Pilots who fly five-inch quadcopters through a nose camera crash often, usually onto one corner. They need a bare quadcopter frame kit that takes their own motors, boards, camera and battery, and that can be repaired beside the field. It works outdoors, in damp grass and grit.

The maker is a small model-aircraft firm with CNC machining, sheet cutting, 3D printing and assembly. Its suppliers cover mouldings, castings, plastics, laminates, metal finishing and standard hardware.

| Need | Target or limit |
|---|---|
| Volume | 1,000 kits a year |
| Rotor layout | stretched X, 218 mm motor diagonal; 127 mm propellers at least 10 mm apart |
| Bare frame | at most 225 × 200 × 50 mm and 105 g |
| Thrust | 17 N a rotor |
| Crash | 100 N at the outermost end of one corner, upward or sideways |
| Battery | 350 g, 105 × 35 × 45 mm, 12 mm strap; held at 10 g |
| Motors | 28 mm bodies; M3 screws on 16 to 19 mm circles; 7 mm shaft clip |
| Boards | M3 on a 20 or 30.5 mm square; 24 mm headroom |
| Camera | 22 mm wide, 15 mm lens; M2 side threads 6.5 mm apart, one above the other when level; tilts 0 to 70° up |
| Antenna | 1/4-36 threaded socket |
| Field repair of one corner | one pocket tool; spare at most 20 g; same spare at every corner |

# The design

**What has to survive**

Two loads govern the frame. In flight each rotor lifts its corner with 17 N. In a crash one corner takes 100 N at its far end. The battery adds 0.35 kg × 9.81 × 10 = 34 N when it tries to leave its strap.

The diagonal is given, so the angle of the X is my first choice. Two 127 mm discs with 10 mm between them need 137 mm across, which on a 218 mm diagonal means at least 39° off the fore-and-aft line. At 45° the X is no longer stretched. I take 41°: the motors stand 143 mm apart across and 164.5 mm fore and aft, and the discs clear each other by 16 mm.

**One plate or four arms**

A single plate with all four arms has the fewest joints, but one broken corner scraps the whole plate. The repair target rules it out. I use four separate arms, clamped at their roots between a bottom plate and a middle plate. The middle plate is the deck for the boards. Four standoffs carry a top plate above it.

Each arm has an outer M3 screw 31 mm from the frame's centre and an inner one on the 20 mm board square. They stand 16.9 mm apart. The outer screw passes through all three layers into the standoff, so it also holds the upper frame. The inner screw runs into a press nut in the deck. Longer inner screws can carry a 20 mm stack, so that pattern needs no holes of its own.

The four roots run to points and meet at the centre on mitred faces, with 0.1 mm between neighbours. With both screws out, an arm pulls straight outward. The mitres are not symmetrical about the arm, so the arms of one diagonal lie turned over. I therefore chamfer both faces alike, and one spare fits every corner.

**The arm and the knock**

The arm is weakest at its outer screw hole, where the shank is 11.5 mm wide and 6 mm thick. Less the 3.2 mm hole and the chamfers, the section modulus is about 47 mm³. Thrust acts 78 mm further out: 17 × 78 / 47 = 28 MPa. The knock acts at 99 mm: 100 × 99 / 47 = about 210 MPa upward. Sideways the section is deeper, and the same knock gives 80 MPa.

I make the plates from phenolic laminate. It routs cleanly, does not conduct where motor wires cross its edges, and does not shade the antenna. As an arm it would carry thrust easily. With roughly 100 to 150 MPa in bending it would not carry the upward knock.

An 8 mm phenolic arm would bring the knock down to about 117 MPa, which is still marginal. It would also add 15 cm² × 0.2 cm × 4 × 1.4 g/cm³ = 17 g, taking an all-phenolic kit from 90 g to 107 g and over its limit. I keep 6 mm and cut the arms from carbon and epoxy sheet of at least 600 MPa in bending, which is 600 / 210 = 2.9 times what the upward knock asks before the peak at the hole's edge is counted. Its lay-up stands beside the parts list. Before release one arm, clamped between the phenolic plates, must take the 100 N upward and sideways. At 1.6 g/cm³ the four weigh 15 cm² × 0.6 cm × 4 × 0.2 g/cm³ = 7 g more than phenolic ones and cost more, and their edges conduct, so the owner must sleeve the motor leads. They also shade the antenna, though only from below.

At the motor, an 8 mm bore clears the shaft clip. Four slots at 45° to the arm let M3 screws sit on any circle from 16 to 19 mm. The tip runs 21 mm beyond the motor axis, 7 mm past a 28 mm motor, so an end-on blow meets the arm before the motor. The pad is only 21.8 mm wide, so a blow from the side can still reach the motor.

**Where the battery goes**

On top, a 105 mm pack covers the antenna and the camera opening of an 89 mm plate. Underneath it covers neither, so that is its normal place. The strap crosses the deck below the boards, through the 14.4 mm between the press nuts, and runs down a 34 mm waist in both lower plates. The owner's 3 mm grip pad keeps the pack off the 1.65 mm screw heads.

A pack can still ride on top if the antenna socket is left out and the lens stays below the roof. The top plate then spans 46.8 mm between standoffs: 34.3 × 46.8 / 4 = 401 N mm on a modulus of 20 mm³, or 20 MPa.

**Holding the camera without brackets**

Folded brackets would need screws of their own. Two upright 1.5 mm plates, 22.5 mm apart, need none: each has one tab in the deck and one in the top plate. The slots are loose enough for sheet that runs 0.2 mm over its thickness, and loose tabs would let the camera shake. So the plates measure 28.1 mm over their shoulders against 28 mm for the standoffs, and the front top screws spring the top plate down onto them.

One M2 screw a side is the pivot. A second runs in an 80° arc slot and locks the tilt. The top plate has a 17.4 mm wide opening at the nose, into which the 15 mm lens turns.

**Making and buying**

At a thousand kits a year, routing from sheet needs no moulds, and the outlines can be freely curved. Each plate has its holes and outline cut in one set-up, so they agree with each other. The arm is turned over for its second chamfer, and the middle plate for its lead-ins. Carbon dust is harmful and conducts, so the arms are routed under extraction. The standoffs are turned from 6061-T6, tapped at both ends and anodised.

I buy twelve stainless M3 button screws: four each of 8, 12 and 16 mm. All take the same 2 mm key. The four press nuts are bought too. The frame has no wiring of its own. Motor leads lie along the arms and enter between the standoffs, and two holes at the deck's tail take a tie for the battery lead.

**Building it up from its own screws**

1. Set the bottom plate on the heads of the four outer screws, whose shanks then locate everything above.
2. Lower the arms over them, then the deck with its nuts already pressed in.
3. Spin on the standoffs finger tight, so that the sandwich can be lifted. Run in the inner screws from below and tighten all eight arm screws to 0.9 N m.
4. Stand the camera plates in their slots, lower the top plate over their tabs and fit its screws.
5. Tighten the top screws to the same 0.9 N m. All twelve screws get removable threadlocker.

To change an arm, take off the pack and the motor, remove two screws from below and pull. The standoff stays hanging from the top plate. If a 30.5 mm stack is fitted, its screw passes through the root and must come out too. A 20 mm stack must first be freed from the inner screw.

**Check against the brief**

- Volume: not shown yet. Routing and turning suit 1,000 kits, but the machine hours for 4,000 arms, 5,000 plates and 4,000 standoffs are to be worked out.
- Rotor layout: met, 218 mm and 16 mm between discs.
- Size: met, 201 × 177 × 43.3 mm over the screw heads.
- Mass: met by calculation, 97 g, to be weighed, since sheet can run thick.
- Thrust: met for the arm's strength, 28 MPa against 600 MPa; its hold rests on the crash test.
- Crash: not shown yet. The arm's net section takes about 210 MPa upward and 80 MPa sideways against 600 MPa, but the peak at the screw hole has still to be worked out. Its hold between the phenolic plates is to be tested both ways.
- Battery: strap and pack fit. At 10 g the strap puts 17 × 7 / 8 = 15 MPa in the deck's edge, which overhangs the arm roots by 7 mm, and a pack on top 20 MPa in the top plate, against at least 100 MPa. Strap grip to be tested.
- Motors: met, 16 to 19 mm circles and an 8 mm bore.
- Boards: met on both squares, with 26 mm over the inner screw tips. The 20 mm square needs longer inner screws and the 30.5 mm square needs its own; neither set is in the kit.
- Camera: met with the pack underneath, 22.5 mm gap and 80° of tilt, for a body whose corners stay within 14 mm of the pivot and whose lens is centred on it. Freedom from shake is to be tested, and needs length tolerances that never use up the plates' extra 0.1 mm.
- Antenna: met with the pack underneath, 6.5 mm hole.
- Repair: the spare is met, at about 15 g, and the same for every corner. One 2 mm key fits all the frame's screws, but the standoffs are round, so whether friction holds one still while its lower screw is undone is to be tested; if it slips, it must be keyed to a plate. The screws of the motor and boards are the owner's and may need another tool, so the kit must call for 2 mm sockets there.
- Damp and grit: to be tested, chiefly on the cut laminate edges.

Three weak spots remain. Taken at a modulus of 50 GPa, a carbon arm bends 17 × 78³ / (3 × 50,000 × 200) = 0.3 mm at full thrust, and vibration at the gyroscope still needs a flight test. Seen from above, the front propellers pass only 3 mm from the top plate's horns, whose shoulders must be cut back unless blade flex is shown to leave them clear. And those horns reach 12.5 mm ahead of the camera pivot, so a longer lens stands exposed and needs the pivot and the roof's opening moved back, since longer horns would run closer to the propellers.

design.py (build123d, millimetres) builds the pieces and their assembly, and ends with product, the parts list, where each made piece names the folder of its shop programs. Its other words: bodies: what moves as one, the first standing still; joins: how the copies of a body hold; joints: a tree, each at 0 in the pose drawn; order: each copy with the way it comes from, and how far; show: about six seconds of the product at work; carries: the load of its use; yearly: how many are made in a year; spec: the ratings, loads, sizes and flows of such a product; tools: tool points with their payload.

FILE: design.py
"""Five-inch FPV quadcopter frame kit, 218 mm stretched X, sold bare. The nose points to -y."""
import math

from build123d import *


# ---- Layout. "Along" runs out from the frame's centre on an arm's axis, "across" to the left of it.
MOTOR_ALONG = 218 / 2
ARM_ANGLE = 41  # off the fore-and-aft line
POST_ALONG = 31  # outer arm screw and standoff
SMALL_STACK = 20  # 20 x 20 flight controller pattern, M3: the inner arm screws stand on it, and longer ones carry such a stack
MAIN_STACK = 30.5  # 30.5 x 30.5 flight controller pattern, M3
ARM_T, PLATE_T, CAMERA_T, STANDOFF_L = 6, 2, 1.5, 28

# ---- Fasteners, M3 x 0.5
M3, M3_PITCH, M3_CORE, M3_CLEAR = 3, 0.5, 2.5, 3.2
HEAD_D, HEAD_H, HEAD_RIM, HEAD_CROWN_D, HEAD_DOME_R = 5.7, 1.65, 0.25, 2.6, 3  # ISO 7380 button head
SOCKET_AF, SOCKET_DEPTH, TIP_CHAMFER = 2, 1.1, 0.35
LEAD_IN = 0.3  # chamfer where an arm screw enters its hole, or a tab its slot
TOP_SCREW_L, OUTER_SCREW_L, INNER_SCREW_L = 8, 16, 12
NUT_D, NUT_H, NUT_EDGE = 5.56, 1.5, 0.2  # broaching nut, KF2-M3 pattern
NUT_SEAT_D, NUT_SHANK_L = 4.22, 1.5
NUT_SHANK_D = 4.3  # its knurl, 4.68 over the crests, cuts its own grooves in the seat; drawn plain

# ---- Heights. The frame stands on the heads of its arm screws.
Z_BOTTOM = HEAD_H
Z_ARM = Z_BOTTOM + PLATE_T
Z_MIDDLE = Z_ARM + ARM_T
Z_DECK = Z_MIDDLE + PLATE_T
Z_TOP = Z_DECK + STANDOFF_L

# Outlines are lists of arcs (x, y, radius) joined by tangents; a hollow arc has a negative radius.

# ---- Arm
SHANK_W = 11.5
ARM_CHAMFER = 0.7  # on both faces, so that one arm serves left and right
FLARE_ALONG, FLARE_R = 89.5, 15
PAD_ARCS = [(-6.4, 7.4, 3.5), (0, 15.2, -6), (6.5, 6.9, 4), (16.1, 2, 4.7)]  # from the motor axis: lobe, waist, lobe, tip corner
TIP_BEYOND, TIP_R = 21, 11
MOTOR_BORE = 8  # clears the shaft and its circlip
MOTOR_CIRCLES = (16, 19)  # bolt circles of 22xx to 27xx motors, M3
MOTOR_SLOT_W, MOTOR_SLOT_L, MOTOR_SLOT_ANGLE = M3_CLEAR, 4.9, 45
EYE_BEYOND, EYE_L, EYE_W, EYE_END_R = 13.8, 8.6, 6.8, 2.9  # oval hole in the tip
ROOT_W = 15  # the root widens between the plates
ROOT_END, ROOT_END_R, ROOT_BLEND, ROOT_BLEND_R = 12, 4, 21, 8
ROOT_CORNER_R, MITRE_GAP = 1, 0.1  # neighbouring roots meet on mitres

# ---- Bottom and middle plate
LOBE_W, LOBE_END, LOBE_R = 12.5, 36.7, 2
WAIST_W, WAIST_R = 34, 6  # a 12 mm strap crosses the deck between the press nuts, under the boards, and runs down the waist to the pack below
BOTTOM_L = 44  # the bottom plate is alike at nose and tail
CROTCH_R = 1
PRONG_X, PRONG_Y, PRONG_R = 16, -37.7, 3
NOSE_ARCS = [(0, -26.2, 0.5), (5.6, -23.5, -1), (8.8, PRONG_Y + 0.8, 0.8)]  # centre point, notch, inner corner of the prong
TAIL_W, TAIL_Y, TAIL_R = 29, 31, 2
TAIL_HOLE_X, TAIL_HOLE_Y = 10, 26.5  # for a tie round the battery lead

# ---- Top plate
EAR_R = 4.1
HORN_ARCS = [(0, -40.7, -8.7), (9.9, -49.7, 0.6), (10, -44.4, 5.7), (24.6, -35.8, -8)]  # camera opening, tip, shoulder, neck
SIDE_ARCS = [(26.3, -10.5, -9), (28.3, 8.3, -11)]
FIN_ARCS = [(15.3, 31.5, -4.9), (8.9, 34.2, 1), (4.2, 38.7, 0.3), (0, 36, -3.5)]  # neck, shoulder, tip, notch
CHEVRON_ARCS = [(0, -18.2, -0.6), (9.9, -25.9, 0.8), (9.9, -17.3, 0.8), (0, -7.7, 0.8)]
ANTENNA_D, ANTENNA_Y = 6.5, 26.5  # SMA bulkhead socket, 1/4-36
FLANGE_D, FLANGE_PITCH = 3, 12.2  # two-hole SMA flange
TIE_W = 2
ANTENNA_TIE_L, ANTENNA_TIE_PITCH = 3, 11.2
SIDE_TIE_L, SIDE_TIE_X, SIDE_TIE_Y, SIDE_TIE_PITCH = 5.2, 11, 3.5, 8.3

# ---- Camera plates
CAMERA_GAP = 22.5  # a 22 mm mini camera, or a 19 mm micro camera with shims
CAMERA_X = (CAMERA_GAP + CAMERA_T) / 2
CAMERA_NIP = 0.1  # taller than the standoffs: the front top screws spring the horns onto the shoulders and clamp each plate
CAMERA_H = STANDOFF_L + CAMERA_NIP  # over the shoulders, which are drawn half the nip into each plate
SHEET_OVER = 0.2  # pressed sheet may run so much over its thickness
TAB_SLOT_W, TAB_SLOT_L, TAB_L, TAB_H = CAMERA_T + SHEET_OVER + 0.1, 5.8, 4.4, 2  # a tab of the thickest sheet clears the slot's flanks and round ends
TOP_TAB_Y = -36.8
FOOT_TAB_Y = -31
RELIEF_R = 0.8  # lets the shoulders seat beside each tab
CAMERA_FRONT = [(-37.3, 0), (-38.5, 8), (-42.5, 17), (-49, CAMERA_H)]  # y, height over the deck
CAMERA_BACK = [(-30.5, CAMERA_H), (-25, 19), (-25, 0)]
CAMERA_R, CAMERA_BLEND_R = 0.5, 10
PIVOT, M2_CLEAR = (-37.8, STANDOFF_L / 2), 2.2  # M2 pivot screw; at full tilt a 15 mm lens stands in the top plate's opening
TILT_RANGE, TILT_SLOT_R, LOCK_ANGLE = 80, 6.5, 90  # arc slot for an M2 lock screw that stands over the pivot when the camera is level

# ---- Standoff
STANDOFF_D, STANDOFF_WAIST_D, STANDOFF_END_L, STANDOFF_TAPER_L, STANDOFF_EDGE = 6, 5, 6.5, 1.5, 0.2
THREAD_DEPTH, CORE_DEPTH, MOUTH_D, DRILL_POINT = 7.5, 10, 3.4, 118

SIN, COS = math.sin(math.radians(ARM_ANGLE)), math.cos(math.radians(ARM_ANGLE))


def on_frame(along, across, end=1):
    """x and y of a point of the right arm at the tail (end = 1) or the nose (end = -1); across counts toward the centre line."""
    return along * SIN - across * COS, end * (along * COS + across * SIN)


def on_arm(x, y):
    """Along and across of a point in the right rear quarter."""
    return x * SIN + y * COS, y * SIN - x * COS


def at_x(x, across):
    """Along, where that line of an arm reaches x."""
    return (x + across * COS) / SIN


def at_y(y, across):
    """Along, where that line of an arm reaches y."""
    return (y - across * SIN) / COS


POST_X, POST_Y = on_frame(POST_ALONG, 0)
QUARTERS = [(1, -1), (-1, -1), (-1, 1), (1, 1)]
POSTS = [(i * POST_X, j * POST_Y) for i, j in QUARTERS]
NUTS = [(i * SMALL_STACK / 2, j * SMALL_STACK / 2) for i, j in QUARTERS]
STACK_HOLES = [(i * MAIN_STACK / 2, j * MAIN_STACK / 2) for i, j in QUARTERS]
ROOT_HOLES = [on_arm(SMALL_STACK / 2, SMALL_STACK / 2), on_arm(MAIN_STACK / 2, MAIN_STACK / 2), (POST_ALONG, 0)]  # inner, stack and outer screw
MOTOR, EYE = (MOTOR_ALONG, 0), (MOTOR_ALONG + EYE_BEYOND, 0)
MOTOR_SLOT_PLACES = [Pos(*MOTOR) * Rot(0, 0, MOTOR_SLOT_ANGLE + 90 * k) * Pos(sum(MOTOR_CIRCLES) / 4, 0) for k in range(4)]
MOTOR_SLOTS = [(place.position.X, place.position.Y) for place in MOTOR_SLOT_PLACES]
SIDES = (1, -1)
TAIL_HOLES = [(-i * TAIL_HOLE_X, TAIL_HOLE_Y) for i in SIDES]
FOOT_TAB_SLOTS = [(i * CAMERA_X, FOOT_TAB_Y) for i in SIDES]
TOP_TAB_SLOTS = [(i * CAMERA_X, TOP_TAB_Y) for i in SIDES]
ANTENNA = (0, ANTENNA_Y)
FLANGE_HOLES = [(i * FLANGE_PITCH / 2, ANTENNA_Y) for i in SIDES]
ANTENNA_TIES = [(i * ANTENNA_TIE_PITCH / 2, ANTENNA_Y + j * ANTENNA_TIE_PITCH / 2) for i, j in QUARTERS]
SIDE_TIES = [(i * SIDE_TIE_X, SIDE_TIE_Y + i * k * SIDE_TIE_PITCH) for i in SIDES for k in (1, 0, -1)]


def outline(arcs):
    """A face bounded anticlockwise by the arcs and the tangents between them."""
    tangents = []
    for (x0, y0, r0), (x1, y1, r1) in zip(arcs, arcs[1:] + arcs[:1]):
        heading = math.atan2(y1 - y0, x1 - x0) - math.asin((r1 - r0) / math.hypot(x1 - x0, y1 - y0))
        out = Vector(math.sin(heading), -math.cos(heading))
        tangents.append((Vector(x0, y0) + out * r0, Vector(x1, y1) + out * r1))
    with BuildLine(mode=Mode.PRIVATE) as rim:
        for (start, end), (following, _) in zip(tangents, tangents[1:] + tangents[:1]):
            Line(start, end)
            TangentArc(end, following, tangent=end - start)
    return Face(rim.wire())


def oval(length, width, end_r):
    """Four tangent arcs."""
    a, b = length / 2, width / 2
    flank_r = (a * a + b * b - 2 * a * end_r) / (2 * (b - end_r))
    joint = Vector(a - end_r, 0) + Vector(a - end_r, flank_r - b).normalized() * end_r
    with BuildLine(mode=Mode.PRIVATE) as rim:
        for s in (1, -1):
            ThreePointArc((s * joint.X, -s * joint.Y), (s * a, 0), joint * s)
            ThreePointArc(joint * s, (0, s * b), (-s * joint.X, s * joint.Y))
    return Face(rim.wire())


def both_sides(arcs):
    """The right half of a plate, nose to tail, and its mirror image back to the nose."""
    return arcs + [(-x, y, r) for x, y, r in reversed(arcs) if x]


def lobe_and_waist(end):
    """The arcs of one squared clamp lobe and of the waist beside it, from the centre line outward."""
    corner, hollow = LOBE_W / 2 - LOBE_R, -LOBE_W / 2 - WAIST_R
    return [(*on_frame(LOBE_END - LOBE_R, corner, end), LOBE_R),
            (*on_frame(LOBE_END - LOBE_R, -corner, end), LOBE_R),
            (*on_frame(at_x(WAIST_W / 2 + WAIST_R, hollow), hollow, end), -WAIST_R)]


def opening(face, point):
    """The hole, slot or window of the face that lies nearest the point."""
    return min(face.inner_wires(), key=lambda wire: (wire.bounding_box().center() - Vector(*point)).length)


def mouths(body, way, points):
    """The rims of the openings at these points, in the upper (way = 1) or the lower face (way = -1)."""
    face = body.faces().sort_by(Axis((0, 0, 0), (0, 0, way)))[-1]
    return [edge for point in points for edge in opening(face, point).edges()]


def make_arm():
    """Lies along +x from the frame's centre, its middle plane at z = 0."""
    side = [(ROOT_END, ROOT_W / 2 - ROOT_END_R, ROOT_END_R),
            (ROOT_BLEND, SHANK_W / 2 + ROOT_BLEND_R, -ROOT_BLEND_R),
            (FLARE_ALONG, SHANK_W / 2 + FLARE_R, -FLARE_R),
            *[(MOTOR_ALONG + x, y, r) for x, y, r in PAD_ARCS]]
    # The root is solid, and its two mitres run to a point at the frame's centre
    heel, inset = ROOT_W / 2 - ROOT_CORNER_R, MITRE_GAP / 2 + ROOT_CORNER_R
    root = [(*corner, ROOT_CORNER_R) for corner in ((at_x(inset, heel), heel), on_arm(inset, inset), (at_y(inset, -heel), -heel))]
    tip = (MOTOR_ALONG + TIP_BEYOND - TIP_R, 0, TIP_R)
    with BuildPart() as arm:
        with BuildSketch():
            add(outline([*[(x, -y, r) for x, y, r in side], tip, *side[::-1], *root]))
        extrude(amount=ARM_T / 2, both=True)
        chamfer(arm.edges().filter_by(Plane.XY), ARM_CHAMFER)
        with BuildSketch():
            with Locations(*ROOT_HOLES):
                Circle(M3_CLEAR / 2)
            with Locations(MOTOR):
                Circle(MOTOR_BORE / 2)
            with Locations(*MOTOR_SLOT_PLACES):
                SlotOverall(MOTOR_SLOT_L, MOTOR_SLOT_W)
            with Locations(EYE):
                add(oval(EYE_L, EYE_W, EYE_END_R))
        extrude(amount=ARM_T / 2, both=True, mode=Mode.SUBTRACT)
        chamfer(mouths(arm, 1, ROOT_HOLES) + mouths(arm, -1, ROOT_HOLES), LEAD_IN)
    return arm.part


def make_bottom_plate():
    across = LOBE_W / 2 + CROTCH_R
    nose, tail = ([(*on_frame(at_y(BOTTOM_L / 2 + CROTCH_R, across), across, end), -CROTCH_R), *lobe_and_waist(end)] for end in (-1, 1))
    with BuildPart() as plate:
        with BuildSketch():
            add(outline(both_sides(nose + tail[::-1])))
        extrude(amount=PLATE_T)
        with Locations(*POSTS, *NUTS, *STACK_HOLES):
            Hole(M3_CLEAR / 2)
        chamfer(mouths(plate, -1, POSTS + NUTS), LEAD_IN)
    return plate.part


def make_middle_plate():
    across = LOBE_W / 2 + CROTCH_R
    nose = [*NOSE_ARCS, (PRONG_X - PRONG_R, PRONG_Y + PRONG_R, PRONG_R),
            (*on_frame(at_x(PRONG_X + CROTCH_R, across), across, -1), -CROTCH_R), *lobe_and_waist(-1)]
    tail = [(TAIL_W / 2 - TAIL_R, TAIL_Y - TAIL_R, TAIL_R),
            (*on_frame(at_x(TAIL_W / 2 + CROTCH_R, across), across), -CROTCH_R), *lobe_and_waist(1)]
    with BuildPart() as plate:
        with BuildSketch():
            add(outline(both_sides(nose + tail[::-1])))
            with Locations(*FOOT_TAB_SLOTS):
                SlotOverall(TAB_SLOT_L, TAB_SLOT_W, rotation=90, mode=Mode.SUBTRACT)
        extrude(amount=PLATE_T)
        with Locations(*POSTS, *STACK_HOLES, *TAIL_HOLES):
            Hole(M3_CLEAR / 2)
        with Locations(*NUTS):
            Hole(NUT_SEAT_D / 2)
        chamfer(mouths(plate, 1, FOOT_TAB_SLOTS) + mouths(plate, -1, POSTS), LEAD_IN)
    return plate.part


def make_top_plate():
    with BuildPart() as plate:
        with BuildSketch():
            add(outline(both_sides([*HORN_ARCS, (POST_X, -POST_Y, EAR_R), *SIDE_ARCS, (POST_X, POST_Y, EAR_R), *FIN_ARCS])))
            add(outline(both_sides(CHEVRON_ARCS)), mode=Mode.SUBTRACT)
            with Locations(*TOP_TAB_SLOTS):
                SlotOverall(TAB_SLOT_L, TAB_SLOT_W, rotation=90, mode=Mode.SUBTRACT)
            with Locations(*SIDE_TIES):
                SlotOverall(SIDE_TIE_L, TIE_W, rotation=90, mode=Mode.SUBTRACT)
            with Locations(*ANTENNA_TIES):
                SlotOverall(ANTENNA_TIE_L, TIE_W, rotation=90, mode=Mode.SUBTRACT)
        extrude(amount=PLATE_T)
        with Locations(*POSTS):
            Hole(M3_CLEAR / 2)
        with Locations(ANTENNA):
            Hole(ANTENNA_D / 2)
        with Locations(*FLANGE_HOLES):
            Hole(FLANGE_D / 2)
        chamfer(mouths(plate, -1, TOP_TAB_SLOTS), LEAD_IN)
    return plate.part


def make_camera_plate():
    """Lies flat: its x is the frame's y, its y the height over the deck."""
    tabs = [(FOOT_TAB_Y, 0), (TOP_TAB_Y, CAMERA_H)]
    with BuildPart() as plate:
        with BuildSketch() as side:
            Polygon(*(CAMERA_FRONT + CAMERA_BACK)[::-1], align=None)
            for corner in CAMERA_FRONT + CAMERA_BACK:
                fillet(side.vertices().sort_by_distance(corner)[0], CAMERA_BLEND_R if 0 < corner[1] < CAMERA_H else CAMERA_R)
            with Locations(*tabs):
                RectangleRounded(TAB_L, 2 * TAB_H, CAMERA_R)
                with GridLocations(TAB_L + 2 * RELIEF_R, 0, 2, 1):
                    Circle(RELIEF_R, mode=Mode.SUBTRACT)
            with Locations(PIVOT):
                SlotArc(Edge.make_circle(TILT_SLOT_R, start_angle=LOCK_ANGLE - TILT_RANGE, end_angle=LOCK_ANGLE), M2_CLEAR, mode=Mode.SUBTRACT)
        extrude(amount=CAMERA_T)
        with Locations(PIVOT):
            Hole(M2_CLEAR / 2)
    return plate.part


def make_standoff():
    r, waist, core = STANDOFF_D / 2, STANDOFF_WAIST_D / 2, M3_CORE / 2
    half = [(0, CORE_DEPTH + core / math.tan(math.radians(DRILL_POINT / 2))), (core, CORE_DEPTH), (core, THREAD_DEPTH),
            (M3 / 2, THREAD_DEPTH), (M3 / 2, (MOUTH_D - M3) / 2), (MOUTH_D / 2, 0),
            (r - STANDOFF_EDGE, 0), (r, STANDOFF_EDGE), (r, STANDOFF_END_L), (waist, STANDOFF_END_L + STANDOFF_TAPER_L)]
    with BuildPart() as standoff:
        with BuildSketch(Plane.XZ):
            Polygon(*half, *[(x, STANDOFF_L - z) for x, z in reversed(half)], align=None)
        revolve(axis=Axis.Z)
    return standoff.part


def make_button_screw(length):
    with BuildPart() as screw:
        with BuildSketch(Plane.XZ):
            with BuildLine():
                Polyline((HEAD_CROWN_D / 2, HEAD_H), (0, HEAD_H), (0, -length), (M3 / 2 - TIP_CHAMFER, -length),
                         (M3 / 2, TIP_CHAMFER - length), (M3 / 2, 0), (HEAD_D / 2, 0), (HEAD_D / 2, HEAD_RIM))
                RadiusArc((HEAD_D / 2, HEAD_RIM), (HEAD_CROWN_D / 2, HEAD_H), -HEAD_DOME_R)
            make_face()
        revolve(axis=Axis.Z)
        with BuildSketch(Plane.XY.offset(HEAD_H)):
            RegularPolygon(SOCKET_AF / 2, 6, major_radius=False)
        extrude(amount=-SOCKET_DEPTH, mode=Mode.SUBTRACT)
    return screw.part


def make_press_nut():
    with BuildPart() as nut:
        with BuildSketch():
            Circle(NUT_D / 2)
        extrude(amount=NUT_H)
        with BuildSketch():
            Circle(NUT_SHANK_D / 2)
        extrude(amount=-NUT_SHANK_L)
        rims = nut.edges().filter_by(GeomType.CIRCLE).sort_by(Axis.Z)
        chamfer([rims[0], rims[-1]], NUT_EDGE)
        Hole(M3 / 2)
    return nut.part


if __name__ == "__main__":
    arm, camera_plate, standoff, press_nut = make_arm(), make_camera_plate(), make_standoff(), make_press_nut()
    top_screw, outer_screw, inner_screw = (make_button_screw(length) for length in (TOP_SCREW_L, OUTER_SCREW_L, INNER_SCREW_L))
    # The arms of one diagonal lie turned over.
    arm_places = [Plane((0, 0, Z_ARM + ARM_T / 2), x_dir=(i * SIN, j * COS, 0), z_dir=(0, 0, i * j)).location for i, j in QUARTERS]
    assembly = Compound(children=[
        Location((0, 0, Z_BOTTOM)) * make_bottom_plate(),  # Bottom plate-1
        *[place * arm for place in arm_places],  # Arm
        Location((0, 0, Z_MIDDLE)) * make_middle_plate(),  # Middle plate-1
        *[Location((x, y, Z_DECK)) * press_nut for x, y in NUTS],  # Press nut
        *[Location((x, y, Z_BOTTOM), (180, 0, 0)) * inner_screw for x, y in NUTS],  # Inner arm screw
        *[Location((x, y, Z_BOTTOM), (180, 0, 0)) * outer_screw for x, y in POSTS],  # Outer arm screw
        *[Location((x, y, Z_DECK)) * standoff for x, y in POSTS],  # Standoff
        *[Location(Plane.YZ) * Location((0, Z_DECK - CAMERA_NIP / 2, x - CAMERA_T / 2)) * camera_plate for x in (CAMERA_X, -CAMERA_X)],  # Camera plate
        Location((0, 0, Z_TOP)) * make_top_plate(),  # Top plate-1
        *[Location((x, y, Z_TOP + PLATE_T)) * top_screw for x, y in POSTS],  # Top screw
    ])

PHENOLIC = {"material": "phenolic laminate", "finish": "#4a4c4f plastic"}
CARBON = {"material": "carbon fibre laminate", "finish": "#2b2c2e plastic"}  # at least 600 MPa in bending along the shank
ARM_LAYUP = "T700 carbon and epoxy, matt 3K plain-weave faces, 0/90 core with two thirds of its plies along the shank"
STANDOFF_THREADS = [{"male": False, "d": M3, "pitch": M3_PITCH, "from": [0, 0, z], "to": [0, 0, z + way * THREAD_DEPTH]} for z, way in ((0, 1), (STANDOFF_L, -1))]
NUMBERS = range(1, len(QUARTERS) + 1)
UP, DOWN = [0, 0, 1], [0, 0, -1]
CORNERS = ["front left", "front right", "rear right", "rear left"]  # as the pilot sees them, in the order of QUARTERS
SCREWS_OUT = {"inner screw": 360 * INNER_SCREW_L / M3_PITCH, "outer screw": 360 * OUTER_SCREW_L / M3_PITCH}
ARM_OUT = {"arm": LOBE_END}
DIAGONALS = (CORNERS[0::2], CORNERS[1::2])  # the screws of one diagonal hold the cage while the other's arms are out
BATTERY_KG, THRUST, PULL_OUT_G, KNOCK = 0.35, 17, 10, 100
BATTERY_N = BATTERY_KG * 9.81
TIP_X, TIP_Y = on_frame(MOTOR_ALONG + TIP_BEYOND, 0, -1)


def copies(piece):
    return [f"{piece}-{n}" for n in NUMBERS]


def arm_change(k):
    """The joints of one corner: its two screws, and the arm that slides out once they allow it."""
    corner, (i, j), n = CORNERS[k], QUARTERS[k], k + 1
    screws = [{"name": f"{corner} {screw}", "type": "screw", "on": "frame", "moves": f"{corner} {screw}", "at": [*places[k], Z_BOTTOM], "axis": DOWN,
               "pitch": M3_PITCH, "range": [0, SCREWS_OUT[screw]], "comes_out": True, "lifted": True, "holds_by": [f"{piece}-{n}", f"{thread}-{n}"]}
              for screw, places, piece, thread in (("inner screw", NUTS, "Inner arm screw", "Press nut"), ("outer screw", POSTS, "Outer arm screw", "Standoff"))]
    return [*screws, {"name": f"{corner} arm", "type": "slide", "on": "frame", "moves": f"{corner} arm", "at": [*POSTS[k], Z_ARM + ARM_T / 2],
                      "axis": [i * SIN, j * COS, 0], "range": [0, ARM_OUT["arm"]], "comes_out": True, "lifted": True,
                      "after": {f"{corner} {screw}": turn for screw, turn in SCREWS_OUT.items()}, "holds_by": [f"Outer arm screw-{n}", f"Arm-{n}"]}]


product = {
    "name": "FPV quadcopter frame with carbon arms, 218 mm",
    "yearly": 1000,
    "pieces": {
        "Arm": {"folder": "arm", **CARBON},
        "Bottom plate": {"folder": "bottom_plate", **PHENOLIC},
        "Middle plate": {"folder": "middle_plate", **PHENOLIC},
        "Top plate": {"folder": "top_plate", **PHENOLIC},
        "Camera plate": {"folder": "camera_plate", **PHENOLIC},
        "Standoff": {"folder": "standoff", "material": "aluminium 6061-T6", "finish": "#e0271c anodised aluminium", "threads": STANDOFF_THREADS},
        # All twelve screws are drawn to 0.9 N m with removable threadlocker; they stand as plain threads
        "Top screw": {"bought": f"ISO7380 M3x{TOP_SCREW_L}", "finish": "stainless steel"},
        "Outer arm screw": {"bought": f"ISO7380 M3x{OUTER_SCREW_L}", "finish": "stainless steel"},
        "Inner arm screw": {"bought": f"ISO7380 M3x{INNER_SCREW_L}", "finish": "stainless steel"},
        "Press nut": {"bought": "broaching press nut M3 for laminates, KF2 pattern, knurled shank", "material": "stainless steel 303", "finish": "stainless steel", "grams": 0.3,
                      "threads": [{"male": False, "d": M3, "pitch": M3_PITCH, "from": [0, 0, NUT_H], "to": [0, 0, -NUT_SHANK_L]}]},
    },
    "joins": [[nut, "Middle plate-1", "press"] for nut in copies("Press nut")],
    # The kit has no drive, and is rigid in flight; the rotors and the camera's tilt come with the owner's parts.
    # The joints stand for the arm change: take out both screws, and a 30.5 stack's if one is fitted, then pull the arm
    "bodies": {"frame": ["Middle plate-1"],
               **{f"{corner} {body}": [f"{piece}-{n}"] for n, corner in zip(NUMBERS, CORNERS)
                  for body, piece in (("arm", "Arm"), ("outer screw", "Outer arm screw"), ("inner screw", "Inner arm screw"))}},
    "joints": [joint for k in range(len(CORNERS)) for joint in arm_change(k)],
    "show": [{"move": {f"{corner} {joint}": share * value for corner in diagonal for joint, value in moves.items()}, "seconds": 0.75}
             for diagonal in DIAGONALS for moves, share in ((SCREWS_OUT, 1), (ARM_OUT, 1), (ARM_OUT, 0), (SCREWS_OUT, 0))],
    # The bottom plate is set down on the heads of the outer screws, whose shanks then pilot the arms, the deck and the standoffs.
    # The standoffs, spun on finger tight, close the sandwich before it is lifted for the inner screws and the final torque.
    "order": [
        {"put": ["Bottom plate-1"]},
        {"put": copies("Outer arm screw"), "from": DOWN, "travel": 25},
        *[{"put": [arm_copy], "from": UP, "travel": 20} for arm_copy in copies("Arm")],
        {"group": "deck", "steps": [{"put": ["Middle plate-1"]}, {"put": copies("Press nut"), "from": UP, "travel": 10}]},
        {"put": ["@deck"], "from": UP, "travel": 15},
        {"put": copies("Standoff"), "from": UP, "travel": 15},
        {"put": copies("Inner arm screw"), "from": DOWN, "travel": 20},
        {"put": ["Camera plate-1", "Camera plate-2"], "from": UP, "travel": 35},
        {"put": ["Top plate-1"], "from": UP, "travel": 15},
        {"put": copies("Top screw"), "from": UP, "travel": 15},
    ],
    # No supply rails or cables: motors, boards, camera and battery are the owner's, and are not in the kit.
    # The largest pack, 6 cells of 2200 mAh and 105 x 35 x 45, is slung under the bottom plate, clear of propellers, lens and antenna. Its strap
    # hangs on the deck, and the owner's 3 mm grip pad keeps it off the screw heads. A pack may ride on top instead if the antenna socket
    # is left out; that strap goes round the top plate's waist alone, over the boards.
    # At full throttle each rotor pulls its pad up with 17 N, ten times the flying weight in all; a crash knocks one tip.
    "tools": [{"on": "Bottom plate-1", "at": [0, 0, Z_BOTTOM], "payload_kg": BATTERY_KG}],
    "carries": [{"on": [plate], "newtons": BATTERY_N} for plate in ("Middle plate-1", "Top plate-1")],
    "spec": {"grams": 97, "mates": [["Middle plate-1", f"holes {MAIN_STACK}"], ["Middle plate-1", f"holes {SMALL_STACK}"]],
             "loads": [*[{"on": plate, "newtons": BATTERY_N * PULL_OUT_G, "way": way, "at": [0, 0, z]}
                         for plate, way, z in (("Middle plate-1", DOWN, Z_DECK), ("Bottom plate-1", UP, Z_BOTTOM), ("Top plate-1", DOWN, Z_TOP + PLATE_T))],
                       *[{"on": f"Arm-{n}", "newtons": THRUST, "way": UP, "at": [i * MOTOR_ALONG * SIN, j * MOTOR_ALONG * COS, Z_MIDDLE]}
                         for n, (i, j) in zip(NUMBERS, QUARTERS)],
                       {"on": "Arm-1", "newtons": KNOCK, "way": UP, "at": [TIP_X, TIP_Y, Z_ARM]}]},
}
